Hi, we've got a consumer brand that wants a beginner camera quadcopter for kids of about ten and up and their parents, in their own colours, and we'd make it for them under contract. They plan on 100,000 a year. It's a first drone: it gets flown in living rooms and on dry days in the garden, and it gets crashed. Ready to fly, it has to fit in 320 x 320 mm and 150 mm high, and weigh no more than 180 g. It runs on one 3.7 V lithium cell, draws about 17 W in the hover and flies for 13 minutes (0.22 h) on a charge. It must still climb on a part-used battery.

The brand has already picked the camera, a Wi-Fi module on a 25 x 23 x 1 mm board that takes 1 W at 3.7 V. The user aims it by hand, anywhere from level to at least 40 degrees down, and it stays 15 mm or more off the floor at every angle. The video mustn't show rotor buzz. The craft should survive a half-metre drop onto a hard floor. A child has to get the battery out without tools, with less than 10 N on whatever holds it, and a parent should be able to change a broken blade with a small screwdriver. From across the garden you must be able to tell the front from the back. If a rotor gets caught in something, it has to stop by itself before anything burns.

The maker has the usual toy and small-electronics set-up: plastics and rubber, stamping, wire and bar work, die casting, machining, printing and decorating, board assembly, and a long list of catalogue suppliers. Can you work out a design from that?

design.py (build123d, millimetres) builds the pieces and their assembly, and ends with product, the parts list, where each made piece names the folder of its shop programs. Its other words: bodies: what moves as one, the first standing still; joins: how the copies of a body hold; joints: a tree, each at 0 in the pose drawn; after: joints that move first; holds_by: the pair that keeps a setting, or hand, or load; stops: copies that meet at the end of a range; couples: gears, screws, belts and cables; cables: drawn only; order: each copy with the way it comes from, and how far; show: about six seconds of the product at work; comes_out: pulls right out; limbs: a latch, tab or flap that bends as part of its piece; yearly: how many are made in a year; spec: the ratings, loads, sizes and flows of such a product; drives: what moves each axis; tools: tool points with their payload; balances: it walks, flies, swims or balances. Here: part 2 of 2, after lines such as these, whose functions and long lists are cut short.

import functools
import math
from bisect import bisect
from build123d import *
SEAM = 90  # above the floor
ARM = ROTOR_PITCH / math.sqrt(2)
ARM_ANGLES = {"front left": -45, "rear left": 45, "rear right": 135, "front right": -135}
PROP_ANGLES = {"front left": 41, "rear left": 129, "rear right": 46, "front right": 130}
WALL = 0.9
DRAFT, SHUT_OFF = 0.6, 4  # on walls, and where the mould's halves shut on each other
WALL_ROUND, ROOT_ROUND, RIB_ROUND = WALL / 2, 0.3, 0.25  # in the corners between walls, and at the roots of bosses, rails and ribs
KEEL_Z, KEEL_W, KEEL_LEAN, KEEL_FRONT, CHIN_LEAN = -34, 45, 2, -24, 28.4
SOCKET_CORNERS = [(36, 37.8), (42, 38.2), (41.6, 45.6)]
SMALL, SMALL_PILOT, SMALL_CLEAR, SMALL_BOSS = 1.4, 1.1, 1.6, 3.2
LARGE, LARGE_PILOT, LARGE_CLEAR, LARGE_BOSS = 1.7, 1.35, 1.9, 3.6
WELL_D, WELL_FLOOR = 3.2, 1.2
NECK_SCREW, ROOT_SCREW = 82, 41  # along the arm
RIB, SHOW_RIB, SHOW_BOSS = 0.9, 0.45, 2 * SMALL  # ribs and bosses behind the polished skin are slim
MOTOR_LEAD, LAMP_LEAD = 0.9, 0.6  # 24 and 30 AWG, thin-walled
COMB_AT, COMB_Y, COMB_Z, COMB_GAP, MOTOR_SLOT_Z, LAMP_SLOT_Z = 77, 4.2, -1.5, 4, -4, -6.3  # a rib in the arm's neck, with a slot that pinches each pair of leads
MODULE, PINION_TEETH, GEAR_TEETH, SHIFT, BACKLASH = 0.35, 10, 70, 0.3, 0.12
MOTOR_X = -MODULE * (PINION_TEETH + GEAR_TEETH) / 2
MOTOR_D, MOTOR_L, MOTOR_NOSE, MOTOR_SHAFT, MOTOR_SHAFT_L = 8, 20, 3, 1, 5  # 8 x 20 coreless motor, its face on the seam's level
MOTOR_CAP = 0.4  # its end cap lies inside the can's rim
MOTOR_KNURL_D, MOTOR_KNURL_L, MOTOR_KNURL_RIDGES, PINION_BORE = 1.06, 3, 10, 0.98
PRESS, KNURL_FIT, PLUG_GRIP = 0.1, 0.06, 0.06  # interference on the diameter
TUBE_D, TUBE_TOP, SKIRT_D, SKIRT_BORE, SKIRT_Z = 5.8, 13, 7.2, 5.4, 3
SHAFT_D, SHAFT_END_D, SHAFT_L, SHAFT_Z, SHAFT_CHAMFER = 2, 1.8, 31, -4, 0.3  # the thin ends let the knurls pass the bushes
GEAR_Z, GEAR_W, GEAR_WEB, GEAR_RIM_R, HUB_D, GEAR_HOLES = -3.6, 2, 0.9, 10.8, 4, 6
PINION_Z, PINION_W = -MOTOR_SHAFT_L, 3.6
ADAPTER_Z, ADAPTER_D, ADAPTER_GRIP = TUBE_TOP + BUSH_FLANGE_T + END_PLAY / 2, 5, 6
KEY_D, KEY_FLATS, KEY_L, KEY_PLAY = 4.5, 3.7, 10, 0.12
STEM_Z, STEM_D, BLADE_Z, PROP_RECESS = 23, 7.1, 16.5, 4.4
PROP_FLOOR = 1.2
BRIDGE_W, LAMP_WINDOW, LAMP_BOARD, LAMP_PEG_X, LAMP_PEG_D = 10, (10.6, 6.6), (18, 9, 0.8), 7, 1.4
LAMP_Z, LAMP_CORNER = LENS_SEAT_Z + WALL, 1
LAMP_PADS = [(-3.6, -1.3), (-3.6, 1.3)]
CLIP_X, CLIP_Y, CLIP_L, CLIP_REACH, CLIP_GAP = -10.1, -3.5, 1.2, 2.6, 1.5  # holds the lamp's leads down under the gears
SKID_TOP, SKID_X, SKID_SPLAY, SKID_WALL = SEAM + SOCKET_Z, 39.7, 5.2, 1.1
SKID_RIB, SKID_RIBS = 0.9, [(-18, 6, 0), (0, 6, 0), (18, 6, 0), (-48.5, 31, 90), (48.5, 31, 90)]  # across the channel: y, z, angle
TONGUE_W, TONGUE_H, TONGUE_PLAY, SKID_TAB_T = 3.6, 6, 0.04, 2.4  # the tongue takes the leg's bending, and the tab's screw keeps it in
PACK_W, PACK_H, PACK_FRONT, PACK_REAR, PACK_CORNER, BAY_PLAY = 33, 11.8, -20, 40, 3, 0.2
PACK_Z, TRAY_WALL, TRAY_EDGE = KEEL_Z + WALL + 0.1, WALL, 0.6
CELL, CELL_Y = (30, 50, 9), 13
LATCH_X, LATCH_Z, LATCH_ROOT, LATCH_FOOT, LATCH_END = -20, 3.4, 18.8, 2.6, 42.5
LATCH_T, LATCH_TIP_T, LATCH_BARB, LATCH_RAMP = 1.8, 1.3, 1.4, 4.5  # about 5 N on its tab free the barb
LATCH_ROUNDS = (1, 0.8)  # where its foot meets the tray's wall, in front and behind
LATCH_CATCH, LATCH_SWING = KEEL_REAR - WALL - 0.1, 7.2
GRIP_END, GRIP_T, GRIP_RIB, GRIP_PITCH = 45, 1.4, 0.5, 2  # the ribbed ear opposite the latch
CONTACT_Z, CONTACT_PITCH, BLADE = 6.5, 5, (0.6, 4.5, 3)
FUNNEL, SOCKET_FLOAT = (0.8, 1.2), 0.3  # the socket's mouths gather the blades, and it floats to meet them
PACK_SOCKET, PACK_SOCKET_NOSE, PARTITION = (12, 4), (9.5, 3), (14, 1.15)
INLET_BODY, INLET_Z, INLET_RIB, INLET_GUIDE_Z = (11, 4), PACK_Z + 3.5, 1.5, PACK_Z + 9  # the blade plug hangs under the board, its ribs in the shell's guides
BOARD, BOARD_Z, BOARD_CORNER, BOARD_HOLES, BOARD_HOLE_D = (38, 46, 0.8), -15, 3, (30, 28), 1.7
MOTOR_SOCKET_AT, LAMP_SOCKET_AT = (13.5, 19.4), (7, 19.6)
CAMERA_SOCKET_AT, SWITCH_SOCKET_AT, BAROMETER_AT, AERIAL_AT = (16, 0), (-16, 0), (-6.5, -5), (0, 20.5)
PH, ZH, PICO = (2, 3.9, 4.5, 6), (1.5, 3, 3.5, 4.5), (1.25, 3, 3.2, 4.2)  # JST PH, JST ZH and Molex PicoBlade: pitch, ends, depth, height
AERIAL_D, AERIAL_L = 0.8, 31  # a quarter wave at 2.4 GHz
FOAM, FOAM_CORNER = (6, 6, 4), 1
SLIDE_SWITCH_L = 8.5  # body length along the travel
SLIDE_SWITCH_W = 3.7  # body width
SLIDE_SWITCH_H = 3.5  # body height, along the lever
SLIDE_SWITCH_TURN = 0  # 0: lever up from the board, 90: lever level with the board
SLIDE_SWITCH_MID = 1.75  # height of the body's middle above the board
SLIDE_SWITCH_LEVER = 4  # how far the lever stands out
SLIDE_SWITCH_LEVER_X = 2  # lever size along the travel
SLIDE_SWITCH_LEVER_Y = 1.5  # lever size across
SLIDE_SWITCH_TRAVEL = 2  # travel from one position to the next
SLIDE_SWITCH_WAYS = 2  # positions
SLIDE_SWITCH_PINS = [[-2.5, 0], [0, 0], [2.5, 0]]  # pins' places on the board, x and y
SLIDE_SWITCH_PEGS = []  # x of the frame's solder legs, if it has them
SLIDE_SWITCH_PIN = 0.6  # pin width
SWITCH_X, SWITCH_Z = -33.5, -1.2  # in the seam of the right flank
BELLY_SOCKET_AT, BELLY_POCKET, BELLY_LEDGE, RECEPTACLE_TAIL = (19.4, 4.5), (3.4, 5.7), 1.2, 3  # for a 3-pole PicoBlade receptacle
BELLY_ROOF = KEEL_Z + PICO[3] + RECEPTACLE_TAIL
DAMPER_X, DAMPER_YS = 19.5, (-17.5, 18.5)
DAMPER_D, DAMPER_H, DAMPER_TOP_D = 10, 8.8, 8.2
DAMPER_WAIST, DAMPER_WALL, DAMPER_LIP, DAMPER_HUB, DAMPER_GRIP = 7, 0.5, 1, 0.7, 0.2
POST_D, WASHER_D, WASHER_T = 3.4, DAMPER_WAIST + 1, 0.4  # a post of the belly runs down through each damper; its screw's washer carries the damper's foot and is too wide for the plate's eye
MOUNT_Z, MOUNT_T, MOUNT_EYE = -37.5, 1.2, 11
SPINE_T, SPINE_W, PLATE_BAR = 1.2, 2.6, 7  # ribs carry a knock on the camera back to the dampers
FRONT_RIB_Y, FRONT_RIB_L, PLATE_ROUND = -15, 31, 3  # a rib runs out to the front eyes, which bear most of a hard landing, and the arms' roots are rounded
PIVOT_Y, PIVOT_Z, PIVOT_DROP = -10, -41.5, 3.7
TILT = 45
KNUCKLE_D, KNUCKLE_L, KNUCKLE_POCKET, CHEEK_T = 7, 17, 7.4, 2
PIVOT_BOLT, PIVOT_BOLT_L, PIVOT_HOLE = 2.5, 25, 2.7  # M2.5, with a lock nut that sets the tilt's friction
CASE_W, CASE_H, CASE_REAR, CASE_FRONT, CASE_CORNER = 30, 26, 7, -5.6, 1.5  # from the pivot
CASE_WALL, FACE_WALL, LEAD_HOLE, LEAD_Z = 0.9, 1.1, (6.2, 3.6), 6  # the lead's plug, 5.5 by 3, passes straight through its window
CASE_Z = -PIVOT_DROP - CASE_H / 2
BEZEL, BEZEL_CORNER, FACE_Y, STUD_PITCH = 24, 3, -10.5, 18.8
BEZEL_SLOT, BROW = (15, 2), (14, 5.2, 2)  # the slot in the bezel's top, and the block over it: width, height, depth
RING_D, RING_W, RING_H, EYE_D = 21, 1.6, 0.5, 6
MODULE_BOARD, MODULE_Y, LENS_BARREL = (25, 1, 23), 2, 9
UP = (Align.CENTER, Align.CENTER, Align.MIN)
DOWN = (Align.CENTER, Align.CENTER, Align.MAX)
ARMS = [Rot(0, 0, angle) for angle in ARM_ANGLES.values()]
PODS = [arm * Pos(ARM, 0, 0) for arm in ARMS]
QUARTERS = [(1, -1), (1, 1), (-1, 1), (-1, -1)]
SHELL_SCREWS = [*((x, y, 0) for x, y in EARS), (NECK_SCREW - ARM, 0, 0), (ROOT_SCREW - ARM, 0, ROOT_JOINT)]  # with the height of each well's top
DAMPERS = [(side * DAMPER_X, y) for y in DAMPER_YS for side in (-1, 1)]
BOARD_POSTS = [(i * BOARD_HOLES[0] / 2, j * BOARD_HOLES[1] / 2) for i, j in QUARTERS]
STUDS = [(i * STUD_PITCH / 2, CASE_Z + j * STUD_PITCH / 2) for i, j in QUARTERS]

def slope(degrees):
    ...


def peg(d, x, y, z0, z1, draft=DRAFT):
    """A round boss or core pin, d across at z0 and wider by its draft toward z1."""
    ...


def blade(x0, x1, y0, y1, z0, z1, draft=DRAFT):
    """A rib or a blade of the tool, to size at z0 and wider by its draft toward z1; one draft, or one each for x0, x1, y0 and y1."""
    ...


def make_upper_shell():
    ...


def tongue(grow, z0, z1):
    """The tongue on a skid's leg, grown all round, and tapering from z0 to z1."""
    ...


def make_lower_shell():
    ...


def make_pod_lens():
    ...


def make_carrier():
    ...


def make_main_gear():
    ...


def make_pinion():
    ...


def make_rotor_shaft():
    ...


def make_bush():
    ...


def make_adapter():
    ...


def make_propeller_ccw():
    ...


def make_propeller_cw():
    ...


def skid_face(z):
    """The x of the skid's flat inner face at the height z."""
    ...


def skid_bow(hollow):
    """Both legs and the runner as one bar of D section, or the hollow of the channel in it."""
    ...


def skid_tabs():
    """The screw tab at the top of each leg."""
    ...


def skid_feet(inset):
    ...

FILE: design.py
def make_skid():
    with BuildPart() as tenon:
        add(tongue(0, SKID_TOP, SKID_TOP + TONGUE_H))
        chamfer(tenon.edges().group_by(Axis.Z)[-1], 0.4)
        add(tongue(0.1 - SKID_WALL, SKID_TOP + TONGUE_H, SKID_TOP), mode=Mode.SUBTRACT)
    with BuildPart() as channel:
        add(skid_bow(hollow=True))
        split(bisect_by=Plane((SKID_X, 0, SKID_TOP - SKID_TAB_T - 0.3), z_dir=(slope(1), 0, 1)), keep=Keep.BOTTOM)
        for y, z, angle in SKID_RIBS:
            place = Plane((skid_face(z), y, z), x_dir=(0, 1, 0), z_dir=(1, 0, 0)).location * Rot(0, 0, angle)
            add(place * blade(-SKID_RIB / 2, SKID_RIB / 2, -5, 5, 0.6, 6, 1), mode=Mode.SUBTRACT)
    with BuildPart() as skid:
        add(skid_bow(hollow=False))
        split(bisect_by=Plane.XY.offset(SKID_TOP), keep=Keep.BOTTOM)
        add([skid_tabs(), skid_feet(0) - skid_feet(SKID_WALL)])
        add(channel.part, mode=Mode.SUBTRACT)
        add([tenon.part, tenon.part.mirror(Plane.XZ)])
        add([peg(LARGE_CLEAR, SOCKET_CORNERS[0][0], side * SOCKET_CORNERS[0][1], SKID_TOP - SKID_TAB_T - 1, SKID_TOP + 1) for side in (-1, 1)], mode=Mode.SUBTRACT)
    return skid.part


def pack_box(inset, z0, z1, draft):
    """The pack's outline moved in by inset, to size at z0 and narrower by its draft toward z1."""
    with BuildPart() as box:
        with BuildSketch(Plane.XY.offset(z0)):
            with Locations((0, (PACK_FRONT + PACK_REAR) / 2)):
                RectangleRounded(PACK_W - 2 * inset, PACK_REAR - PACK_FRONT - 2 * inset, max(PACK_CORNER - inset, 0.4))
        extrude(amount=z1 - z0, taper=draft)
    return box.part


def pack_notch():
    """The notch in the tray's front wall that holds the socket's nose."""
    return blade(-PACK_SOCKET_NOSE[0] / 2, PACK_SOCKET_NOSE[0] / 2, PACK_FRONT - 1, PACK_FRONT + 2, PACK_SOCKET_NOSE[1], PACK_H - WALL, SHUT_OFF)


def make_pack_tray():
    top, side, behind = PACK_H - WALL, -PACK_W / 2, PACK_FRONT + TRAY_WALL + PACK_SOCKET[1] + 0.25
    with BuildPart() as room:  # a partition keeps the socket off the cell
        add(pack_box(TRAY_WALL, top, TRAY_WALL, DRAFT))
        add(blade(-PARTITION[0] / 2, PARTITION[0] / 2, behind, behind + PARTITION[1], top - 0.2, 0), mode=Mode.SUBTRACT)
        fillet(room.edges().group_by(Axis.Z)[0], ROOT_ROUND)
    with BuildPart() as tray:
        add(pack_box(0, top, 0, DRAFT))
        fillet(tray.edges().group_by(Axis.Z)[0], TRAY_EDGE)
        with BuildSketch(Plane.XY.offset(top)) as latch:
            heel, corner = (LATCH_X + LATCH_T, LATCH_ROOT + LATCH_FOOT), PACK_REAR - PACK_CORNER
            Polygon((side + 0.5, LATCH_ROOT), (side + 0.5, heel[1]), heel, (LATCH_X + LATCH_TIP_T, corner), (LATCH_X + LATCH_TIP_T, LATCH_END), (LATCH_X, LATCH_END), (LATCH_X, LATCH_CATCH),
                    (LATCH_X - LATCH_BARB, LATCH_CATCH), (LATCH_X - LATCH_BARB, LATCH_CATCH - 0.5), (LATCH_X, LATCH_CATCH - LATCH_RAMP), (LATCH_X, LATCH_ROOT), align=None)
            fillet(latch.vertices().sort_by_distance((*heel, 0))[0], 0.6)
            fillet(latch.vertices().sort_by_distance((LATCH_X, LATCH_ROOT, 0))[0], 1.8)
            Polygon((-side - 0.02, corner), (-side - 0.02, GRIP_END), (-side - GRIP_T, GRIP_END), (-side - GRIP_T, corner), align=None)
            with Locations(*((x, end - 1 - k * GRIP_PITCH) for x, end, ribs in ((LATCH_X, LATCH_END, 3), (-side - 0.02, GRIP_END, 4)) for k in range(ribs))):
                Circle(GRIP_RIB)
        extrude(amount=top - LATCH_Z, dir=(0, 0, -1), taper=DRAFT)
        for y, radius in zip((LATCH_ROOT, heel[1]), LATCH_ROUNDS):
            fillet(tray.edges().sort_by_distance((side, y, (top + LATCH_Z) / 2))[0], radius)
        add(room.part, mode=Mode.SUBTRACT)
        add(pack_notch(), mode=Mode.SUBTRACT)
    return tray.part


def make_pack_lid():
    with BuildPart() as lid:
        add(pack_box(0, 0, WALL, 3))
        chamfer(lid.edges().group_by(Axis.Z)[-1], 0.4)
        for y in (PACK_FRONT + TRAY_WALL + 0.4, PACK_REAR - TRAY_WALL - 0.4):
            add([blade(x - 2.5, x + 2.5, y - 0.3, y + 0.3, -0.8, 0) for x in (-PACK_W / 2 + TRAY_WALL + 5, PACK_W / 2 - TRAY_WALL - 5)])
        add([blade(x - 0.3, x + 0.3, PACK_FRONT + 6, PACK_REAR - 6, -0.8, 0) for x in (-PACK_W / 2 + TRAY_WALL + 0.4, PACK_W / 2 - TRAY_WALL - 0.4)])
    return lid.part


def make_cell():
    with BuildPart() as cell:
        Box(*CELL, align=UP)
        fillet(cell.edges(), 1.5)
    return cell.part


def make_pack_socket():
    with BuildPart() as socket:
        with Locations((0, TRAY_WALL + 0.1 + PACK_SOCKET[1] / 2, TRAY_WALL)):
            Box(*PACK_SOCKET, PACK_H - WALL - TRAY_WALL - 0.05, align=UP)
        chamfer(socket.edges().group_by(Axis.Z)[0], ROOT_ROUND)
        with Locations((0, TRAY_WALL, PACK_SOCKET_NOSE[1] + 0.05)):
            Box(PACK_SOCKET_NOSE[0] - 2 * SOCKET_FLOAT, 2 * TRAY_WALL, PACK_H - WALL - PACK_SOCKET_NOSE[1] - 0.1, align=UP)
        with BuildSketch(Plane.XY.offset(CONTACT_Z)):
            half = BLADE[0] / 2 + 0.02
            with Locations(*((side * CONTACT_PITCH / 2, 0) for side in (-1, 1))):
                Polygon((half + FUNNEL[0], 0), (half, FUNNEL[1]), (half, BLADE[1] + 0.2), (-half, BLADE[1] + 0.2), (-half, FUNNEL[1]), (-half - FUNNEL[0], 0), align=None)
        extrude(amount=BLADE[2] / 2 + 0.7, both=True, mode=Mode.SUBTRACT)
    return socket.part


def make_bay_plug():
    """The blade plug, its origin where its face meets the board's underside."""
    (width, depth), height, contact = INLET_BODY, BOARD_Z - INLET_Z, PACK_Z + CONTACT_Z - BOARD_Z
    with BuildPart() as plug:
        with Locations((0, -depth / 2, 0)):
            Box(width, depth, height, align=DOWN)
        with Locations((0, INLET_RIB / 2 - depth, 0)):
            Box(width + 2 * INLET_RIB, INLET_RIB, height, align=DOWN)
        chamfer(plug.edges().group_by(Axis.Z)[0], 0.4)
        with Locations(*((side * CONTACT_PITCH / 2, BLADE[1] / 2, contact) for side in (-1, 1))):
            Box(*BLADE)
        chamfer(plug.edges().group_by(Axis.Y)[-1], 0.2)
    return plug.part


def make_flight_board():
    with BuildPart() as board:
        with BuildSketch():
            RectangleRounded(*BOARD[:2], BOARD_CORNER)
            with Locations(*BOARD_POSTS):
                Circle(BOARD_HOLE_D / 2, mode=Mode.SUBTRACT)
        extrude(amount=BOARD[2])
    return board.part


def make_lamp_board():
    with BuildPart() as board:
        with BuildSketch():
            RectangleRounded(*LAMP_BOARD[:2], LAMP_CORNER)
            with GridLocations(2 * LAMP_PEG_X, 1, 2, 1):
                Circle(LAMP_PEG_D / 2 + 0.05, mode=Mode.SUBTRACT)
        extrude(amount=LAMP_BOARD[2])
    return board.part


def make_socket(family, ways, tail=0):
    """A keyed header; with a tail, the receptacle that is crimped to a lead."""
    pitch, ends, depth, height = family
    with BuildPart() as socket:
        with Locations((0, 0, -tail)):
            Box((ways - 1) * pitch + ends, depth, height + tail, align=UP)
        with Locations((0, 0, 1.2)):
            Box((ways - 1) * pitch + ends - 1, depth - 1, height, align=UP, mode=Mode.SUBTRACT)
            with Locations((0, depth / 2, 0)):
                Box(1, 2, height, align=UP, mode=Mode.SUBTRACT)
    return socket.part


def make_plug(family, ways):
    pitch, ends, depth, height = family
    with BuildPart() as plug:
        with Locations((0, 0, 1.2)):
            Box((ways - 1) * pitch + ends - 1 + PLUG_GRIP, depth - 1, height - 1.2, align=UP)
            with Locations((0, depth / 2 - 0.5, 0)):
                Box(0.9, 0.9, height - 1.2, align=UP)
        with Locations((0, 0, height)):
            Box((ways - 1) * pitch + ends, depth - 0.4, 1, align=UP)
    return plug.part


def make_foam():
    with BuildPart() as foam:
        with BuildSketch():
            RectangleRounded(*FOAM[:2], FOAM_CORNER)
        extrude(amount=FOAM[2])
    return foam.part


def make_slide_switch_body():
    run = SLIDE_SWITCH_TRAVEL * (SLIDE_SWITCH_WAYS - 1)
    with BuildPart() as body:
        with Locations(Location((0, 0, SLIDE_SWITCH_MID), (SLIDE_SWITCH_TURN, 0, 0))):
            Box(SLIDE_SWITCH_L - 0.4, SLIDE_SWITCH_W - 0.4, SLIDE_SWITCH_H)  # base
            with Locations((0, 0, 0.4)):
                Box(SLIDE_SWITCH_L, SLIDE_SWITCH_W, SLIDE_SWITCH_H - 0.8)  # steel frame folded round it
            with Locations((0, 0, SLIDE_SWITCH_H / 2)):
                Box(SLIDE_SWITCH_LEVER_X + run + 0.2, SLIDE_SWITCH_LEVER_Y + 0.2, 2, mode=Mode.SUBTRACT)
        with Locations(*[(x, y, -1.2) for x, y in SLIDE_SWITCH_PINS]):
            Box(SLIDE_SWITCH_PIN, 0.4, 4)
        for x in SLIDE_SWITCH_PEGS:
            with Locations((x, 0, -1)):
                Box(0.3, 1.1, 4)
    return body.part


def make_slide_switch_lever():
    with BuildPart() as lever:  # drawn at the -x end of its travel
        with Locations(Location((-SLIDE_SWITCH_TRAVEL * (SLIDE_SWITCH_WAYS - 1) / 2, 0, SLIDE_SWITCH_MID), (SLIDE_SWITCH_TURN, 0, 0))):
            with Locations((0, 0, SLIDE_SWITCH_H / 2 - 0.95)):
                Box(SLIDE_SWITCH_LEVER_X, SLIDE_SWITCH_LEVER_Y, SLIDE_SWITCH_LEVER + 0.95, align=(Align.CENTER, Align.CENTER, Align.MIN))
    return lever.part


def make_motor_can():
    with BuildPart() as can:
        Cylinder(MOTOR_D / 2, MOTOR_L, align=UP)
        fillet(can.edges().group_by(Axis.Z)[0], 0.4)
        Cylinder(MOTOR_NOSE / 2, 0.5, align=DOWN)
        with Locations((0, 0, MOTOR_L)):
            Cylinder(MOTOR_D / 2 - 0.5, MOTOR_CAP, align=DOWN, mode=Mode.SUBTRACT)
        with Locations((0, 0, MOTOR_L - 2)):
            Cylinder(MOTOR_SHAFT / 2 + 0.03, MOTOR_L, align=DOWN, mode=Mode.SUBTRACT)
    return can.part


def make_motor_shaft():
    with BuildPart() as shaft:
        with Locations((0, 0, -MOTOR_SHAFT_L)):
            Cylinder(MOTOR_SHAFT / 2, MOTOR_SHAFT_L + MOTOR_L - 2.1, align=UP)
        chamfer(shaft.edges().group_by(Axis.Z)[0], 0.1)
        with BuildSketch(Plane.XY.offset(0.3 - MOTOR_SHAFT_L)):
            with PolarLocations(MOTOR_KNURL_D / 2 - 0.1, MOTOR_KNURL_RIDGES):
                RegularPolygon(0.1, 4)
        extrude(amount=MOTOR_KNURL_L)
    return shaft.part


def make_damper():
    """A hollow barrel of 30 Shore A, its origin on the belly. The camera plate sits on its shoulder, and only its foot touches the post."""
    upper, lower, floor = MOUNT_Z + MOUNT_T - KEEL_Z, MOUNT_Z - KEEL_Z, DAMPER_HUB - DAMPER_H
    waist, hub, t, belly = DAMPER_WAIST / 2, (POST_D - DAMPER_GRIP) / 2, DAMPER_WALL, (lower + floor) / 2
    with BuildPart() as damper:
        with BuildSketch(Plane.XZ):
            with BuildLine():
                Polyline((waist + 0.15, lower - t), (waist - t, lower - t), (waist - t, upper + DAMPER_LIP), (waist, upper + DAMPER_LIP), (DAMPER_TOP_D / 2, upper + 0.4), (DAMPER_TOP_D / 2, upper), (waist, upper), (waist, lower), (waist + 0.4, lower))
                ThreePointArc((waist + 0.4, lower), (DAMPER_D / 2, belly), (waist, floor))
                Polyline((waist, floor), (POST_D / 2 + t, floor), (POST_D / 2 + t, -DAMPER_H), (hub, -DAMPER_H), (hub, floor + t), (waist - 0.15, floor + t))
                ThreePointArc((waist - 0.15, floor + t), (DAMPER_D / 2 - t, belly), (waist + 0.15, lower - t))
            make_face()
        revolve(axis=Axis.Z)
    return damper.part


def make_camera_plate():
    front, rear = DAMPER_YS
    pivot, rib = PIVOT_Z - MOUNT_Z, (KNUCKLE_L + CHEEK_T) / 2
    with BuildPart() as plate:
        with BuildSketch() as plan:
            with Locations((0, (front + rear) / 2)):
                RectangleRounded(2 * rib + PLATE_BAR - 2, rear - front + 4, 3)
            with Locations((0, front + 1.5), (0, rear - 1.5)):
                Rectangle(2 * DAMPER_X, PLATE_BAR)
            fillet(plan.vertices().sort_by_distance((0, (front + rear) / 2, 0))[:4], PLATE_ROUND)
            with Locations((0, (PIVOT_Y + rear) / 2)):
                RectangleRounded(2 * rib - PLATE_BAR + 2, rear - PIVOT_Y - 10, 3, mode=Mode.SUBTRACT)
            with Locations(*DAMPERS):
                Circle(MOUNT_EYE / 2)
                Circle(DAMPER_WAIST / 2, mode=Mode.SUBTRACT)
        extrude(amount=MOUNT_T)
        with BuildSketch(Plane.XY.offset(MOUNT_T)):
            with Locations(*((side * rib, (front + rear) / 2) for side in (-1, 1))):
                RectangleRounded(SPINE_W, rear - front + 1, 1)
            with Locations((0, PIVOT_Y)):
                Rectangle(2 * rib, SPINE_W)
            with Locations((0, FRONT_RIB_Y)):
                RectangleRounded(FRONT_RIB_L, SPINE_W, 1)
        extrude(amount=SPINE_T, taper=10)
        # The cheeks' two lower faces stop the camera level and fully tilted.
        with BuildSketch(Plane.YZ.offset(KNUCKLE_L / 2)) as cheek:
            knee, rise = PIVOT_Y + PIVOT_DROP * slope(TILT / 2), PIVOT_DROP + 1
            Polygon((PIVOT_Y - 5.4, 0), (PIVOT_Y - 5, pivot - PIVOT_DROP), (knee, pivot - PIVOT_DROP), (knee + rise / slope(TILT), pivot + 1), (knee + rise / slope(TILT) + 0.2, 0), align=None)
            fillet(cheek.vertices().sort_by_distance((knee, pivot - PIVOT_DROP, 0))[0], PIVOT_DROP)
            with Locations((PIVOT_Y, pivot)):
                Circle(PIVOT_HOLE / 2, mode=Mode.SUBTRACT)
        side = extrude(amount=2 * CHEEK_T, both=True, mode=Mode.PRIVATE) & blade(KNUCKLE_L / 2 + 0.05, KNUCKLE_L / 2 + CHEEK_T - 0.05, -DAMPER_X, DAMPER_X, pivot - 5, 0)
        add([side, side.mirror(Plane.YZ)])
    return plate.part


def case_box(width, height, corner, y0, y1, draft=DRAFT):
    """A rounded box on the lens's axis, to size at y0 and narrower by its draft toward y1."""
    with BuildPart() as box:
        with BuildSketch(Plane.XZ.offset(-y0)):
            with Locations((0, CASE_Z)):
                RectangleRounded(width, height, corner)
        extrude(amount=y0 - y1, taper=draft)
    return box.part


def case_peg(d, x, z, y0, y1, draft=DRAFT):
    return Rot(-90, 0, 0) * peg(d, x, -z, y0, y1, draft)


def make_camera_case():
    floor = CASE_REAR - CASE_WALL
    with BuildPart() as room:
        add(case_box(CASE_W - 2 * CASE_WALL, CASE_H - 2 * CASE_WALL, CASE_CORNER - CASE_WALL, CASE_FRONT, floor))
        fillet(room.edges().group_by(Axis.Y)[-1], WALL_ROUND)
    with BuildPart() as case:
        add(case_box(CASE_W, CASE_H, CASE_CORNER, CASE_FRONT, CASE_REAR))
        with BuildSketch(Plane.YZ):
            Circle(KNUCKLE_D / 2)
            Rectangle(KNUCKLE_D - 2, PIVOT_DROP + 0.5, align=(Align.CENTER, Align.MAX))
        extrude(amount=KNUCKLE_L / 2, both=True)
        add(Rot(-90, 0, 0) * blade(-KNUCKLE_POCKET / 2, KNUCKLE_POCKET / 2, -KNUCKLE_D / 2 + 1.4, PIVOT_DROP - 0.1, -1.4, KNUCKLE_D), mode=Mode.SUBTRACT)
        with BuildSketch(Plane.YZ):
            Circle(PIVOT_HOLE / 2)
        extrude(amount=KNUCKLE_L, both=True, mode=Mode.SUBTRACT)
        add(room.part, mode=Mode.SUBTRACT)
        add([case_peg(SMALL_BOSS - 0.2, x, z, FACE_Y + FACE_WALL, floor + 0.2) for x, z in STUDS])
        chamfer(case.edges().group_by(Axis.Y)[0], 0.3)
        add([Rot(-90, 0, 0) * blade(x - RIB / 2, x + RIB / 2, *sorted((-z, -z - math.copysign(2.8, z - CASE_Z))), CASE_FRONT + 0.3, floor + 0.2) for x, z in STUDS])
        add([case_peg(SMALL_PILOT, x, z, FACE_Y + 7, FACE_Y, 0.2) for x, z in STUDS], mode=Mode.SUBTRACT)
        add([Rot(-90, 0, 0) * blade(x - RIB / 2, x + RIB / 2, -CASE_Z - 6, -CASE_Z + 6, MODULE_Y + MODULE_BOARD[1], floor + 0.2) for x in (-10, 10)])
        add([Rot(-90, 0, 0) * blade(-6, 6, -CASE_Z + z - 0.6, -CASE_Z + z + 0.6, floor - 0.5, CASE_REAR + 1) for z in (1.5, 4.5, 7.5)], mode=Mode.SUBTRACT)
        add(Pos(0, 0, CASE_Z + LEAD_Z) * Rot(-90, 0, 0) * blade(-LEAD_HOLE[0] / 2, LEAD_HOLE[0] / 2, -LEAD_HOLE[1] / 2, LEAD_HOLE[1] / 2, floor - 0.5, CASE_REAR + 1), mode=Mode.SUBTRACT)
    return case.part


def bezel_slot(reach=2):
    (width, depth), rear = BEZEL_SLOT, CASE_FRONT - FACE_WALL - 0.4
    return blade(-width / 2, width / 2, rear - depth, rear, CASE_Z + BEZEL / 2 - 1.2, CASE_Z + BEZEL / 2 + reach)


def make_camera_face():
    with BuildPart() as brow:  # hides the knuckle
        (width, height, depth), foot = BROW, 0.1 - PIVOT_DROP
        with BuildSketch(Plane.XZ.offset(-CASE_FRONT)):
            with Locations((0, foot - 0.5)):
                Rectangle(width, height + 0.5, align=(Align.CENTER, Align.MIN))
        extrude(amount=FACE_WALL, taper=DRAFT)
        with BuildSketch(Plane.XZ.offset(-CASE_FRONT)):
            with Locations((0, foot)):
                Rectangle(width, height, align=(Align.CENTER, Align.MIN))
                Rectangle(width - 2 * FACE_WALL, height - FACE_WALL, align=(Align.CENTER, Align.MIN), mode=Mode.SUBTRACT)
        extrude(amount=-depth, taper=DRAFT)
    with BuildPart() as face:
        add([case_box(CASE_W, CASE_H, CASE_CORNER, CASE_FRONT, CASE_FRONT - FACE_WALL), case_box(BEZEL + 0.4, BEZEL + 0.4, BEZEL_CORNER, CASE_FRONT - FACE_WALL, FACE_Y)])
        add(case_box(BEZEL + 0.4 - 2 * FACE_WALL, BEZEL + 0.4 - 2 * FACE_WALL, BEZEL_CORNER / 2, CASE_FRONT, FACE_Y + FACE_WALL), mode=Mode.SUBTRACT)
        with BuildSketch(Plane.XZ.offset(-FACE_Y)):
            with Locations((0, CASE_Z)):
                Circle(RING_D / 2)
                Circle(RING_D / 2 - RING_W, mode=Mode.SUBTRACT)
        extrude(amount=RING_H, taper=20)
        add([case_peg(EYE_D + 0.2, 0, CASE_Z, FACE_Y + 2, FACE_Y - 1), *(case_peg(SMALL_CLEAR, x, z, FACE_Y + FACE_WALL, FACE_Y - 1) for x, z in STUDS)], mode=Mode.SUBTRACT)
        add(brow.part)
        add(bezel_slot(), mode=Mode.SUBTRACT)
    return face.part


def make_camera_module():
    with BuildPart() as module:
        with BuildSketch(Plane.XZ.offset(-MODULE_Y)):
            Rectangle(MODULE_BOARD[0], MODULE_BOARD[2])
            with GridLocations(STUD_PITCH + 4, STUD_PITCH + 4, 2, 2):
                Rectangle(7.6, 7.6, mode=Mode.SUBTRACT)
        extrude(amount=-MODULE_BOARD[1])
        with BuildSketch(Plane.XZ.offset(-MODULE_Y)):
            Rectangle(12, 12)
        extrude(amount=4)
        with BuildSketch(Plane.XZ.offset(-MODULE_Y)):
            Circle(LENS_BARREL / 2)
        extrude(amount=MODULE_Y - FACE_Y - FACE_WALL)
        with BuildSketch(Plane.XZ.offset(-FACE_Y - FACE_WALL)):
            Circle(EYE_D / 2)
        extrude(amount=FACE_WALL + 0.5)
        fillet(module.edges().group_by(Axis.Y)[0], 0.5)
        with Locations((0, FACE_Y - 2.2, 0)):
            Sphere(2.2, mode=Mode.SUBTRACT)
        with Locations((0, MODULE_Y + MODULE_BOARD[1] + 0.75, -3)):
            Box(14, 1.5, 12)
    return module.part


def make_screw(d, length):
    """A pan-head screw with a cross recess."""
    with BuildPart() as screw:
        Cylinder(0.95 * d, 0.8 * d, align=UP)
        fillet(screw.edges().group_by(Axis.Z)[-1], 0.35 * d)
        Cylinder(d / 2, length - 0.8 * d, align=DOWN)
        with Locations((0, 0, -length)):
            Cone(0.1 * d, d / 2, 0.8 * d, align=UP)
        with Locations((0, 0, 0.8 * d)):
            Box(d, 0.22 * d, d, mode=Mode.SUBTRACT)
            Box(0.22 * d, d, d, mode=Mode.SUBTRACT)
    return screw.part


def make_washer_screw(d, length):
    with BuildPart() as screw:
        add(Pos(0, 0, WASHER_T) * make_screw(d, length + WASHER_T))
        Cylinder(WASHER_D / 2, WASHER_T, align=UP)
    return screw.part


def make_lock_nut():
    with BuildPart() as nut:
        with BuildSketch():
            RegularPolygon(PIVOT_BOLT, 6, major_radius=False)
        extrude(amount=0.8 * PIVOT_BOLT)
        Cylinder(0.9 * PIVOT_BOLT, 1.1 * PIVOT_BOLT, align=UP)
        Hole(PIVOT_BOLT / 2)
    return nut.part


def make_aerial():
    with BuildPart() as aerial:
        Cylinder(AERIAL_D / 2, AERIAL_L, align=UP)
    return aerial.part


FRAME = Pos(0, 0, SEAM)
DRIVES = [FRAME * pod for pod in PODS]
SPUN = [drive * Rot(0, 0, PROP_ANGLES[name] - ARM_ANGLES[name]) for drive, name in zip(DRIVES, ARM_ANGLES)]
ON_BOARD = FRAME * Pos(0, 0, BOARD_Z + BOARD[2])
PACK = FRAME * Pos(0, 0, PACK_Z)
CAMERA = FRAME * Pos(0, PIVOT_Y, PIVOT_Z)
SWITCH = FRAME * Plane((SWITCH_X + SLIDE_SWITCH_H, 0, SWITCH_Z), x_dir=(0, 1, 0), z_dir=(-1, 0, 0)).location
FLIP = Rot(180, 0, 0)
MOTOR_SOCKETS = [ON_BOARD * Pos(i * MOTOR_SOCKET_AT[0], j * MOTOR_SOCKET_AT[1]) * Rot(0, 0, 90 + 90 * i) for i, j in QUARTERS]
SMALL_SOCKETS = [ON_BOARD * Pos(i * LAMP_SOCKET_AT[0], j * LAMP_SOCKET_AT[1]) for i, j in QUARTERS]
SWITCH_SOCKET = ON_BOARD * Pos(*SWITCH_SOCKET_AT) * Rot(0, 0, 90)
CAMERA_SOCKET = ON_BOARD * Pos(*CAMERA_SOCKET_AT) * Rot(0, 0, 90)
BELLY_SOCKET = FRAME * Pos(*BELLY_SOCKET_AT, KEEL_Z + PICO[3]) * Rot(0, 0, 90) * FLIP

if __name__ == "__main__":
    lens, lamp, carrier, bush, can, spindle, pinion = make_pod_lens(), make_lamp_board(), make_carrier(), make_bush(), make_motor_can(), make_motor_shaft(), make_pinion()
    gear, shaft, adapter, skid, damper = make_main_gear(), make_rotor_shaft(), make_adapter(), make_skid(), make_damper()
    clockwise, anticlockwise = make_propeller_cw(), make_propeller_ccw()
    motor_socket, motor_plug, small_socket, small_plug = make_socket(PH, 2), make_plug(PH, 2), make_socket(PICO, 2), make_plug(PICO, 2)
    long_screw, short_screw, large_screw = make_screw(SMALL, 6), make_screw(SMALL, 5), make_screw(LARGE, 5)
    skid_screw, damper_screw, camera_plug = make_screw(LARGE, 6), make_washer_screw(LARGE, 5), make_plug(PICO, 3)
    assembly = Compound(children=[
        FRAME * make_lower_shell(),  # Lower shell-1
        FRAME * make_upper_shell(),  # Upper shell-1
        *[DRIVES[k] * lens for k in (0, 3)],  # Blue lens
        *[DRIVES[k] * lens for k in (1, 2)],  # Red lens
        *[DRIVES[k] * Pos(0, 0, LAMP_Z + LAMP_BOARD[2]) * FLIP * lamp for k in (0, 3)],  # Blue lamp board
        *[DRIVES[k] * Pos(0, 0, LAMP_Z + LAMP_BOARD[2]) * FLIP * lamp for k in (1, 2)],  # Red lamp board
        *[drive * carrier for drive in DRIVES],  # Carrier
        *[drive * place * bush for drive in DRIVES for place in (Pos(0, 0, TUBE_TOP), Pos(0, 0, SKIRT_Z) * FLIP)],  # Bush
        *[drive * Pos(MOTOR_X, 0, 0) * can for drive in DRIVES],  # Motor can
        *[drive * Pos(MOTOR_X, 0, 0) * spindle for drive in DRIVES],  # Motor shaft
        *[drive * Pos(MOTOR_X, 0, PINION_Z) * Rot(0, 0, 180 / PINION_TEETH) * pinion for drive in DRIVES],  # Pinion
        *[drive * Pos(0, 0, GEAR_Z) * gear for drive in DRIVES],  # Main gear
        *[drive * Pos(0, 0, SHAFT_Z) * shaft for drive in DRIVES],  # Rotor shaft
        *[spun * Pos(0, 0, ADAPTER_Z) * adapter for spun in SPUN],  # Propeller adapter
        *[SPUN[k] * Pos(0, 0, STEM_Z) * clockwise for k in (0, 2)],  # Clockwise propeller
        *[SPUN[k] * Pos(0, 0, STEM_Z) * anticlockwise for k in (1, 3)],  # Anticlockwise propeller
        *[spun * Pos(0, 0, STEM_Z + KEY_L + PROP_FLOOR) * large_screw for spun in SPUN],  # Propeller screw
        *[drive * Pos(x, y, z - WELL_FLOOR) * FLIP * long_screw for drive in DRIVES for x, y, z in SHELL_SCREWS],  # Shell screw
        *[Rot(0, 0, angle) * skid for angle in (0, 180)],  # Skid
        *[Pos(i * SOCKET_CORNERS[0][0], j * SOCKET_CORNERS[0][1], SKID_TOP - SKID_TAB_T) * FLIP * skid_screw for i, j in QUARTERS],  # Skid screw
        FRAME * Pos(0, 0, BOARD_Z) * make_flight_board(),  # Flight board-1
        *[ON_BOARD * Pos(x, y) * short_screw for x, y in BOARD_POSTS],  # Board screw
        ON_BOARD * Pos(*BAROMETER_AT) * make_foam(),  # Barometer foam-1
        ON_BOARD * Pos(*AERIAL_AT) * make_aerial(),  # Aerial-1
        *[place * motor_socket for place in MOTOR_SOCKETS],  # Motor socket
        *[place * motor_plug for place in MOTOR_SOCKETS],  # Motor plug
        *[place * small_socket for place in SMALL_SOCKETS],  # Small socket
        *[place * small_plug for place in SMALL_SOCKETS],  # Small plug
        SWITCH_SOCKET * make_socket(ZH, 2),  # Switch socket-1
        SWITCH_SOCKET * make_plug(ZH, 2),  # Switch plug-1
        CAMERA_SOCKET * make_socket(PICO, 3),  # Camera socket-1
        BELLY_SOCKET * make_socket(PICO, 3, RECEPTACLE_TAIL),  # Belly socket-1
        *[place * camera_plug for place in (CAMERA_SOCKET, BELLY_SOCKET)],  # Camera plug
        SWITCH * make_slide_switch_body(),  # Switch body-1
        SWITCH * make_slide_switch_lever(),  # Switch lever-1
        FRAME * Pos(0, PACK_FRONT, BOARD_Z) * make_bay_plug(),  # Bay plug-1
        PACK * make_pack_tray(),  # Pack tray-1
        PACK * Pos(0, 0, PACK_H - WALL) * make_pack_lid(),  # Pack lid-1
        PACK * Pos(0, CELL_Y, TRAY_WALL) * make_cell(),  # Cell-1
        PACK * Pos(0, PACK_FRONT, 0) * make_pack_socket(),  # Pack socket-1
        FRAME * Pos(0, 0, MOUNT_Z) * make_camera_plate(),  # Camera plate-1
        *[FRAME * Pos(x, y, KEEL_Z) * damper for x, y in DAMPERS],  # Damper
        *[FRAME * Pos(x, y, KEEL_Z - DAMPER_H) * FLIP * damper_screw for x, y in DAMPERS],  # Damper screw
        CAMERA * make_camera_case(),  # Camera case-1
        CAMERA * make_camera_face(),  # Camera face-1
        CAMERA * Pos(0, 0, CASE_Z) * make_camera_module(),  # Camera module-1
        *[CAMERA * Pos(x, FACE_Y, z) * Rot(90, 0, 0) * short_screw for x, z in STUDS],  # Camera screw
        CAMERA * Rot(0, 90, 0) * Pos(0, 0, KNUCKLE_L / 2 + CHEEK_T) * make_screw(PIVOT_BOLT, PIVOT_BOLT_L),  # Pivot bolt-1
        CAMERA * Rot(0, -90, 0) * Pos(0, 0, KNUCKLE_L / 2 + CHEEK_T) * make_lock_nut(),  # Pivot nut-1
    ])

def at(place, *xyz):
    return [round(v, 2) for v in (place * Pos(*xyz)).position]


def copies(name, numbers):
    return [f"{name}-{k}" for k in numbers]


def wire(d, colour, points, first, last, bodies=None):
    """A lead through points, which leaves along first and arrives along last."""
    points = [Vector(p) for p in points]
    ways = [Vector(first), *((b - a).normalized() + (c - b).normalized() for a, b, c in zip(points, points[1:], points[2:])), Vector(last)]
    return {"d": d, "finish": f"{colour} plastic", "through": [[body, list(p), list(way.normalized())] for body, p, way in zip(bodies or ["airframe"] * len(points), points, ways)]}


def loop(radius):
    """Points on the half circle of a lead that turns over."""
    return [(radius * math.cos(k * math.pi / 4), radius * math.sin(k * math.pi / 4)) for k in range(5)]


def arm_wires(k):
    """One arm's motor pair and lamp pair, which lie in the comb below the seam and pass the screw wells on opposite sides."""
    (i, j), arm, leads = QUARTERS[k], FRAME * ARMS[k], []
    hand, motor, bend = -i * j, ARM + MOTOR_X, 3
    down = motor - MOTOR_D / 2 - MOTOR_LEAD / 2 - 0.1
    for side, motor_colour, lamp_colour in zip((-1, 1), ("red", "blue") if hand > 0 else ("white", "black"), ("red", "black")):
        apart, z = side * MOTOR_LEAD / 2, MOTOR_SLOT_Z + MOTOR_LEAD / 2
        way = [*((down + bend + u, apart, MOTOR_L - MOTOR_CAP + v) for u, v in loop(bend)), (down, apart, 17), (down, apart, 14), (down - 1.2, apart + 1.6, 8.6), (NECK_SCREW + 2.6, apart + COMB_Y, 2)]
        way += [(NECK_SCREW, apart + COMB_Y + 0.2, z + 1.6), *((along, apart + COMB_Y, z) for along in (COMB_AT, COMB_AT - 6)), (ROOT_SCREW, apart + 6, side * 0.6 - 2)]
        points = [at(arm, s, hand * t, z) for s, t, z in way] + [at(MOTOR_SOCKETS[k], -3 + side * PH[0] / 2, hand * 1.5, 13 + side * 0.6), at(MOTOR_SOCKETS[k], side * PH[0] / 2, 0, PH[3] + 1)]
        leads.append(wire(MOTOR_LEAD, motor_colour, points, (0, 0, 1), (0, 0, -1)))
        (x, y), apart, z = LAMP_PADS[side > 0], -hand * side * LAMP_LEAD / 2, LAMP_SLOT_Z + LAMP_LEAD / 2  # red runs from the socket's first pin to the lamp's first pad
        low = LAMP_Z + LAMP_BOARD[2] + LAMP_LEAD / 2
        way = [(ARM + x, -hand * y, low), (ARM - LAMP_PEG_X, apart + CLIP_Y + 1.4, low), (ARM + CLIP_X, apart + CLIP_Y + 1, low), (motor, apart - 3.2, low + 0.3), (NECK_SCREW, apart - COMB_Y, z - 0.4)]
        way += [*((along, apart - COMB_Y, z) for along in (COMB_AT, COMB_AT - 6)), (ROOT_SCREW, apart - 6, side * 0.5 - 3)]
        points = [at(arm, s, hand * t, z) for s, t, z in way] + [at(SMALL_SOCKETS[k], 4 * i + side * PICO[0] / 2, 4 * j, 11 + side * 0.5), at(SMALL_SOCKETS[k], side * PICO[0] / 2, 0, PICO[3] + 1)]
        leads.append(wire(LAMP_LEAD, lamp_colour, points, Vector(points[1]) - Vector(points[0]), (0, 0, -1)))
    return leads


def body_wires():
    """The cell's leads, the switch's pair, and the camera's two leads; each of these has three cores"""
    leads = []
    for side, colour in ((-1, "red"), (1, "black")):
        leads.append(wire(1.3, colour, [at(PACK, side * 12.5, CELL_Y - CELL[1] / 2, 5), at(PACK, side * 10.3, PACK_FRONT + 4.2, 5), at(PACK, side * PACK_SOCKET[0] / 2, PACK_FRONT + 2.6, 5)], (side * -0.15, -1, 0), (-side, 0, 0), ["battery"] * 3))
        y = 1.25 * (side - 1)
        points = [at(FRAME, SWITCH_X + SLIDE_SWITCH_H + 3, y, SWITCH_Z), at(FRAME, SWITCH_SOCKET_AT[0] - 4.5, side * 0.8, SWITCH_Z - 0.5), at(SWITCH_SOCKET, side * ZH[0] / 2, 0, ZH[3] + 1)]
        leads.append(wire(0.6, "red", points, (1, 0, 0), (0, 0, -1)))
    x, y = BELLY_SOCKET_AT
    points = [at(FRAME, x, y, BELLY_ROOF), at(FRAME, x, y, BELLY_ROOF + 2), at(FRAME, x + 3, y, BOARD_Z), *(at(ON_BOARD, CAMERA_SOCKET_AT[0] + 4.4 + u, 0.5 * (4.4 + u), PICO[3] + 4 + v) for u, v in loop(4.4)), at(CAMERA_SOCKET, 0, 0, PICO[3] + 1)]
    leads.append(wire(1.3, "black", points, (0, 0, 1), (0, 0, -1)))
    on_camera = [(0, MODULE_Y + MODULE_BOARD[1], 0), (0, CASE_REAR, 0), (1.5, CASE_REAR + 3.5, -0.3), (5, CASE_REAR + 5.2, -1.2), (13, CASE_REAR + 5.5, -2)]
    points = [*(at(CAMERA, u, v, CASE_Z + LEAD_Z + w) for u, v, w in on_camera), at(FRAME, x, y - 0.3, KEEL_Z - 12), at(FRAME, x, y, KEEL_Z - 1)]
    leads.append(wire(1.3, "black", points, (0, 1, 0), (0, 0, 1), ["camera"] * len(on_camera) + ["airframe"] * 2))
    return leads


def put(names, way, travel):
    return {"put": [names] if isinstance(names, str) else names, "from": way, "travel": travel}


def drive_steps(k):
    """A drive is built aside: the bushes, sized in line; the shaft with its gear; the adapter, pressed home; the motor with its pinion."""
    return {"group": f"drive {k}", "steps": [
        {"put": [f"Carrier-{k}"]},
        put(f"Bush-{2 * k - 1}", ABOVE, 10),
        put(f"Bush-{2 * k}", BELOW, 12),
        {"group": f"spindle {k}", "steps": [{"put": [f"Main gear-{k}"]}, put(f"Rotor shaft-{k}", ABOVE, 12)]},
        put(f"@spindle {k}", BELOW, 40),
        put(f"Propeller adapter-{k}", ABOVE, 20),
        {"group": f"motor {k}", "steps": [{"put": [f"Motor can-{k}", f"Motor shaft-{k}"]}, put(f"Pinion-{k}", BELOW, 10)]},
        put(f"@motor {k}", ABOVE, 45),
    ]}


def moulded(folder, material, finish):
    return {"folder": folder, "material": material, "finish": finish}


def bought(name, material, finish, grams):
    return {"bought": name, "material": material, "finish": finish, "grams": grams}


ABOVE, BELOW, FOUR = [0, 0, 1], [0, 0, -1], range(1, 5)
RATIO = GEAR_TEETH / PINION_TEETH
LENSES = ["Blue lens-1", "Red lens-1", "Red lens-2", "Blue lens-2"]
LAMPS = [name.replace("lens", "lamp board") for name in LENSES]
PROPELLERS = ["Clockwise propeller-1", "Anticlockwise propeller-1", "Clockwise propeller-2", "Anticlockwise propeller-2"]
ROTORS = list(zip(FOUR, ARM_ANGLES, DRIVES, (-1, 1, -1, 1)))
CONNECTORS = [*(("Motor", k) for k in FOUR), *(("Small", k) for k in FOUR), ("Switch", 1), ("Camera", 1)]
MOTOR = "coreless motor 8 x 20, shaft 1 with knurled end, 3.7 V, 50000 rpm, 2 A"
SLIDE_SWITCH = "slide switch SPDT, 8.5 x 3.7, 2 mm travel, lever 4"

product = {
    "name": "Beginner camera quadcopter",
    "yearly": 100000,
    "pieces": {
        "Lower shell": moulded("lower_shell", "ABS", "white plastic"),
        "Upper shell": moulded("upper_shell", "ABS", "white plastic"),
        "Blue lens": moulded("pod_lens", "PC", "#1f6bff plastic"),
        "Red lens": moulded("pod_lens", "PC", "#ff2a3c plastic"),
        "Carrier": moulded("carrier", "acetal (POM)", "dark grey plastic"),
        "Pinion": moulded("pinion", "PA6", "#e6dcb4 plastic"),
        "Main gear": moulded("main_gear", "acetal (POM)", "white plastic"),
        "Propeller adapter": moulded("adapter", "acetal (POM)", "white plastic"),
        "Clockwise propeller": moulded("propeller_cw", "PP", "white plastic"),
        "Anticlockwise propeller": moulded("propeller_ccw", "PP", "white plastic"),
        "Skid": moulded("skid", "PA6", "white plastic"),
        "Pack tray": moulded("pack_tray", "ABS", "white plastic"),
        "Pack lid": moulded("pack_lid", "ABS", "white plastic"),
        "Camera plate": moulded("camera_plate", "ABS", "black plastic"),
        "Camera case": moulded("camera_case", "ABS", "black plastic"),
        "Camera face": moulded("camera_face", "ABS", "black plastic"),
        "Damper": moulded("damper", "silicone", "black rubber"),
        "Rotor shaft": {"folder": "rotor_shaft", "material": "stainless steel 420", "finish": "steel"},
        "Barometer foam": {"folder": "foam", "material": "foam", "finish": "black foam"},
        # The boards' colour is their solder mask
        "Flight board": {"folder": "flight_board", "material": "FR4", "finish": "red plastic"},
        "Blue lamp board": {"folder": "blue_lamp_board", "material": "FR4", "finish": "white plastic"},
        "Red lamp board": {"folder": "red_lamp_board", "material": "FR4", "finish": "white plastic"},
        "Bush": bought("flanged sintered bush 2 x 4 x 3, flange 5 x 0.6", "sintered bronze", "bronze", 0.21),
        "Motor can": bought(MOTOR, "steel, nickel plated", "nickel", 4.66),
        "Motor shaft": bought(MOTOR, "stainless steel", "steel", 0.18),
        "Cell": bought("lithium polymer pouch cell 903048, 3.7 V, 1200 mAh, 25 C, with 10 A protection board and thermistor", "foil pouch, lithium polymer", "silver foil", 25.5),
        "Pack socket": bought("blade battery socket with funnel mouths, 2 poles, 5 mm pitch, 10 A", "nylon, brass", "black plastic", 0.7),
        "Bay plug": bought("blade battery plug for boards, right angle, with guide ribs, 2 poles, 5 mm pitch, 10 A", "nylon, brass", "black plastic", 0.9),
        "Motor socket": bought("JST PH header B2B-PH-K, 2 poles, 2 A", "nylon, brass", "white plastic", 0.12),
        "Motor plug": bought("JST PH plug PHR-2, 2 poles, 2 A", "nylon, brass", "white plastic", 0.08),
        "Small socket": bought("Molex PicoBlade header 53047-0210, 2 poles, 1 A", "nylon, brass", "#efe6cf plastic", 0.05),
        "Small plug": bought("Molex PicoBlade plug 51021-0200, 2 poles, 1 A", "nylon, brass", "white plastic", 0.03),
        "Switch socket": bought("JST ZH header B2B-ZR, 2 poles, 1 A", "nylon, brass", "#efe6cf plastic", 0.07),
        "Switch plug": bought("JST ZH plug ZHR-2, 2 poles, 1 A", "nylon, brass", "white plastic", 0.04),
        "Camera socket": bought("Molex PicoBlade header 53047-0310, 3 poles, 1 A", "nylon, brass", "#efe6cf plastic", 0.07),
        "Belly socket": bought("Molex PicoBlade receptacle 51047-0300, 3 poles, 1 A", "nylon, brass", "#efe6cf plastic", 0.1),
        "Camera plug": bought("Molex PicoBlade plug 51021-0300, 3 poles, 1 A", "nylon, brass", "white plastic", 0.04),
        "Aerial": bought("solid hook-up wire 26 AWG, insulated, 31 mm", "copper", "white plastic", 0.05),
        "Switch body": bought(SLIDE_SWITCH, "zinc steel", "zinc steel", 0.24),
        "Switch lever": bought(SLIDE_SWITCH, "pom", "black plastic", 0.04),
        "Camera module": bought("Wi-Fi camera module, 2 megapixels, M7 lens, printed aerial, 3.7 V 1 W", "circuit board, glass", "black plastic", 3.5),
        **{name: {"bought": f"TAPPING {d}x{length}"} for name, d, length in (
            ("Shell screw", SMALL, 6), ("Board screw", SMALL, 5), ("Camera screw", SMALL, 5), ("Propeller screw", LARGE, 5), ("Skid screw", LARGE, 6))},
        "Damper screw": {**bought(f"washer-head tapping screw {LARGE} x 5, washer {WASHER_D}", "steel", "blackened steel", 0.3), "threads": [{"male": True, "d": LARGE, "pitch": -0.77, "from": [0, 0, 0], "to": [0, 0, -5]}]},
        "Pivot bolt": {"bought": f"ISO7045 M{PIVOT_BOLT}x{PIVOT_BOLT_L}"},
        "Pivot nut": {"bought": f"ISO10511 M{PIVOT_BOLT}"},
    },
    "bodies": {
        "airframe": ["Lower shell-1"],
        **{f"{name} rotor": [f"Main gear-{k}", f"Rotor shaft-{k}", f"Propeller adapter-{k}", PROPELLERS[k - 1], f"Propeller screw-{k}"] for k, name, _, _ in ROTORS},
        **{f"{name} motor": [f"Motor shaft-{k}", f"Pinion-{k}"] for k, name, _, _ in ROTORS},
        "camera": ["Camera case-1", "Camera face-1", "Camera module-1", *copies("Camera screw", FOUR)],
        "battery": ["Pack tray-1", "Pack lid-1", "Cell-1", "Pack socket-1"],
        "switch": ["Switch lever-1"],
    },
    "joins": [
        *([name, "Lower shell-1", "snap"] for name in LENSES),
        *([name, "Lower shell-1", "glue"] for name in LAMPS),
        *([f"Bush-{k}", f"Carrier-{(k + 1) // 2}", "press"] for k in range(1, 9)),
        *([f"{a}-{k}", f"{b}-{k}", "press"] for k in FOUR for a, b in (("Motor can", "Carrier"), ("Motor shaft", "Pinion"), ("Rotor shaft", "Main gear"), ("Rotor shaft", "Propeller adapter"))),
        *([f"{kind} socket-{k}", "Flight board-1", "solder"] for kind, k in CONNECTORS),
        *([f"{kind} plug-{k}", f"{kind} socket-{k}", "press"] for kind, k in CONNECTORS),
        ["Camera plug-2", "Belly socket-1", "press"],
        ["Belly socket-1", "Lower shell-1", "glue"],
        ["Barometer foam-1", "Flight board-1", "glue"],  # a ring of adhesive that leaves the sensor's port open
        *([name, "Flight board-1", "solder"] for name in ("Aerial-1", "Bay plug-1")),
        ["Cell-1", "Pack tray-1", "glue"],  # double-sided tape
        ["Pack lid-1", "Pack tray-1", "weld"],  # ultrasonic, drawn without its energy director
    ],
    "joints": [
        *({"name": f"{name} rotor", "type": "hinge", "on": "airframe", "moves": f"{name} rotor", "at": at(drive, 0, 0, TUBE_TOP), "axis": ABOVE} for _, name, drive, _ in ROTORS),
        *({"name": f"{name} motor", "type": "hinge", "on": "airframe", "moves": f"{name} motor", "at": at(drive, MOTOR_X, 0, 0), "axis": ABOVE} for _, name, drive, _ in ROTORS),
        {"name": "camera tilt", "type": "hinge", "on": "airframe", "moves": "camera", "at": at(CAMERA, 0, 0, 0), "axis": [1, 0, 0], "range": [0, TILT], "holds_by": ["Camera plate-1", "Camera case-1"]},
        {"name": "battery", "type": "slide", "on": "airframe", "moves": "battery", "at": at(PACK, 0, PACK_REAR, PACK_H / 2), "axis": [0, 1, 0], "range": [0, 58], "comes_out": True, "after": {"latch": -LATCH_SWING}},
        {"name": "switch", "type": "slide", "on": "airframe", "moves": "switch", "at": at(FRAME, SWITCH_X, 0, SWITCH_Z), "axis": [0, 1, 0], "range": [0, SLIDE_SWITCH_TRAVEL]},
    ],
    "limbs": [{"name": "latch", "of": "Pack tray-1", "box": [[LATCH_X - 2, LATCH_ROOT + LATCH_FOOT + 0.6, LATCH_Z - 0.5], [-PACK_W / 2 - 0.3, LATCH_END + 1, PACK_H]], "at": [LATCH_X + LATCH_T / 2, LATCH_ROOT + LATCH_FOOT + 0.6, LATCH_Z], "axis": [0, 0, 1], "range": [-LATCH_SWING, 0]}],
    "stops": [
        *({"joint": "camera tilt", "at": angle, "between": ["Camera case-1", "Camera plate-1"]} for angle in (0, TILT)),
        {"joint": "battery", "at": 0, "between": ["Pack tray-1", "Bay plug-1"]},
        *({"joint": "switch", "at": end, "between": ["Switch lever-1", "Switch body-1"]} for end in (0, SLIDE_SWITCH_TRAVEL)),
    ],
    "couples": [{"follows": f"{name} motor", "drive": f"{name} rotor", "ratio": -RATIO, "between": [f"Pinion-{k}", f"Main gear-{k}"]} for k, name, _, _ in ROTORS],
    # A motor, taken at 0.4 ohm, gives 0.69 mN m an ampere above its idle 0.15 A; through 7 to 1 at 90% a rotor gets 7.2 mN m at the motor's usual 1.8 A and 8 at the board's limit of 2 A.
    # Hover takes 5.4 mN m and 1.4 A at 4,150 rpm. With 40 milliohm in the supply and 95 in each branch, the rotors lift 1.5 times the weight down to 3.9 V, 1.4 times at 3.7 V and 1.25 at 3.5 V.
    "drives": [{"joint": f"{name} rotor", "by": [f"Motor can-{k}", f"Motor shaft-{k}"], "rated": 0.0072, "peak": 0.008, "speed": 30000, "brake": False} for k, name, _, _ in ROTORS],
    "tools": [{"on": "Camera face-1", "at": at(CAMERA, 0, FACE_Y, CASE_Z), "payload_kg": 0}],
    "balances": True,  # it flies
    # VBAT: the cell, 3.0 to 4.2 V, 4.7 A in hover and 8.4 A at most, through the blade connector, whose plug J1 is soldered to the board.
    #   The cell's 10 A protection board is the fuse against a short. The pack is charged outside the craft, through its socket.
    #   Each motor: from VBAT through its PH socket (J2 to J5) and its own 24 AWG pair, switched low by Q1 to Q4 with a freewheel diode, over a 20 milliohm shunt (R15 to R18).
    #   An amplifier of gain 50 at each shunt (U6 to U9) gives 1 V an ampere.
    #   The controller reads each amplifier in every pulse and the cell's voltage. It trims the pulses to hold each motor to 2 A, also at the start and on a throttle step,
    #   stops all four when one draws 2 A for 0.3 s at under half duty (a blocked rotor), and lands at 3.3 V; the firmware is left out
    # VSW: VBAT behind the slide switch (J10, the only ZH socket, so that no other lead fits it), 0.4 A. Four lamp boards, 15 mA each, on J6 to J9, switched by Q5; the camera, 0.27 A, and its command line on J11, by way of the belly socket.
    # +2V8: regulator U1 from VSW, 40 mA, for controller U2, motion sensor U3, barometer U4, receiver U5 with its wire aerial, and the shunts' amplifiers.
    # There are no brakes, encoders or stop button: with the switch off the controller is dead, and the gates' pull-downs hold the motors off.
    "cables": [*(lead for k in range(4) for lead in arm_wires(k)), *body_wires()],
    "order": [
        {"put": ["Lower shell-1"]},
        put([*LENSES, "Belly socket-1"], BELOW, 20),
        put(LAMPS, ABOVE, 20),
        put(["Switch body-1", "Switch lever-1"], ABOVE, 15),
        *(step for k in FOUR for step in (drive_steps(k), put(f"@drive {k}", ABOVE, 20))),
        {"group": "board", "steps": [{"put": ["Flight board-1"]}, put([f"{kind} socket-{k}" for kind, k in CONNECTORS], ABOVE, 10), put("Bay plug-1", BELOW, 10), put(["Aerial-1", "Barometer foam-1"], ABOVE, 10)]},
        put("@board", ABOVE, 55),
        put(copies("Board screw", FOUR), ABOVE, 30),
        put([f"{kind} plug-{k}" for kind, k in CONNECTORS], ABOVE, 20),
        put("Upper shell-1", ABOVE, 45),
        put(copies("Shell screw", range(1, 17)), BELOW, 45),
        put(copies("Skid", (1, 2)), BELOW, 20),
        put(copies("Skid screw", FOUR), BELOW, 15),
        {"group": "camera unit", "steps": [
            {"group": "camera head", "steps": [{"put": ["Camera case-1"]}, put("Camera module-1", [0, -1, 0], 20), put("Camera face-1", [0, -1, 0], 12), put(copies("Camera screw", FOUR), [0, -1, 0], 10)]},
            {"put": ["Camera plate-1"]},
            put("@camera head", BELOW, 15),
            put("Pivot bolt-1", [1, 0, 0], 35),
            put("Pivot nut-1", [-1, 0, 0], 15),
            put(copies("Damper", FOUR), BELOW, 10),
        ]},
        put("@camera unit", BELOW, 60),
        put(copies("Damper screw", FOUR), BELOW, 20),
        put("Camera plug-2", BELOW, 12),
        put(PROPELLERS, ABOVE, 20),
        put(copies("Propeller screw", FOUR), ABOVE, 15),
        {"group": "pack", "steps": [{"put": ["Pack tray-1"]}, put("Cell-1", ABOVE, 15), put("Pack socket-1", ABOVE, 15), put("Pack lid-1", ABOVE, 10)]},
        put("@pack", [0, 1, 0], 65),
    ],
    "show": [
        {"move": {"camera tilt": 30}, "seconds": 1},
        {"light": True, "seconds": 0.5},
        {"move": {f"{name} rotor": sense * 360 for _, name, _, sense in ROTORS}, "seconds": 1.2, "steady": True},
        {"move": {f"{name} rotor": sense * 2520 for _, name, _, sense in ROTORS}, "seconds": 3, "steady": True},
        {"move": {"camera tilt": 0}, "seconds": 0.8},
    ],
    "spec": {"grams": 140, "volts": 3.7, "watts": 17, "run_hours": 0.22},
}
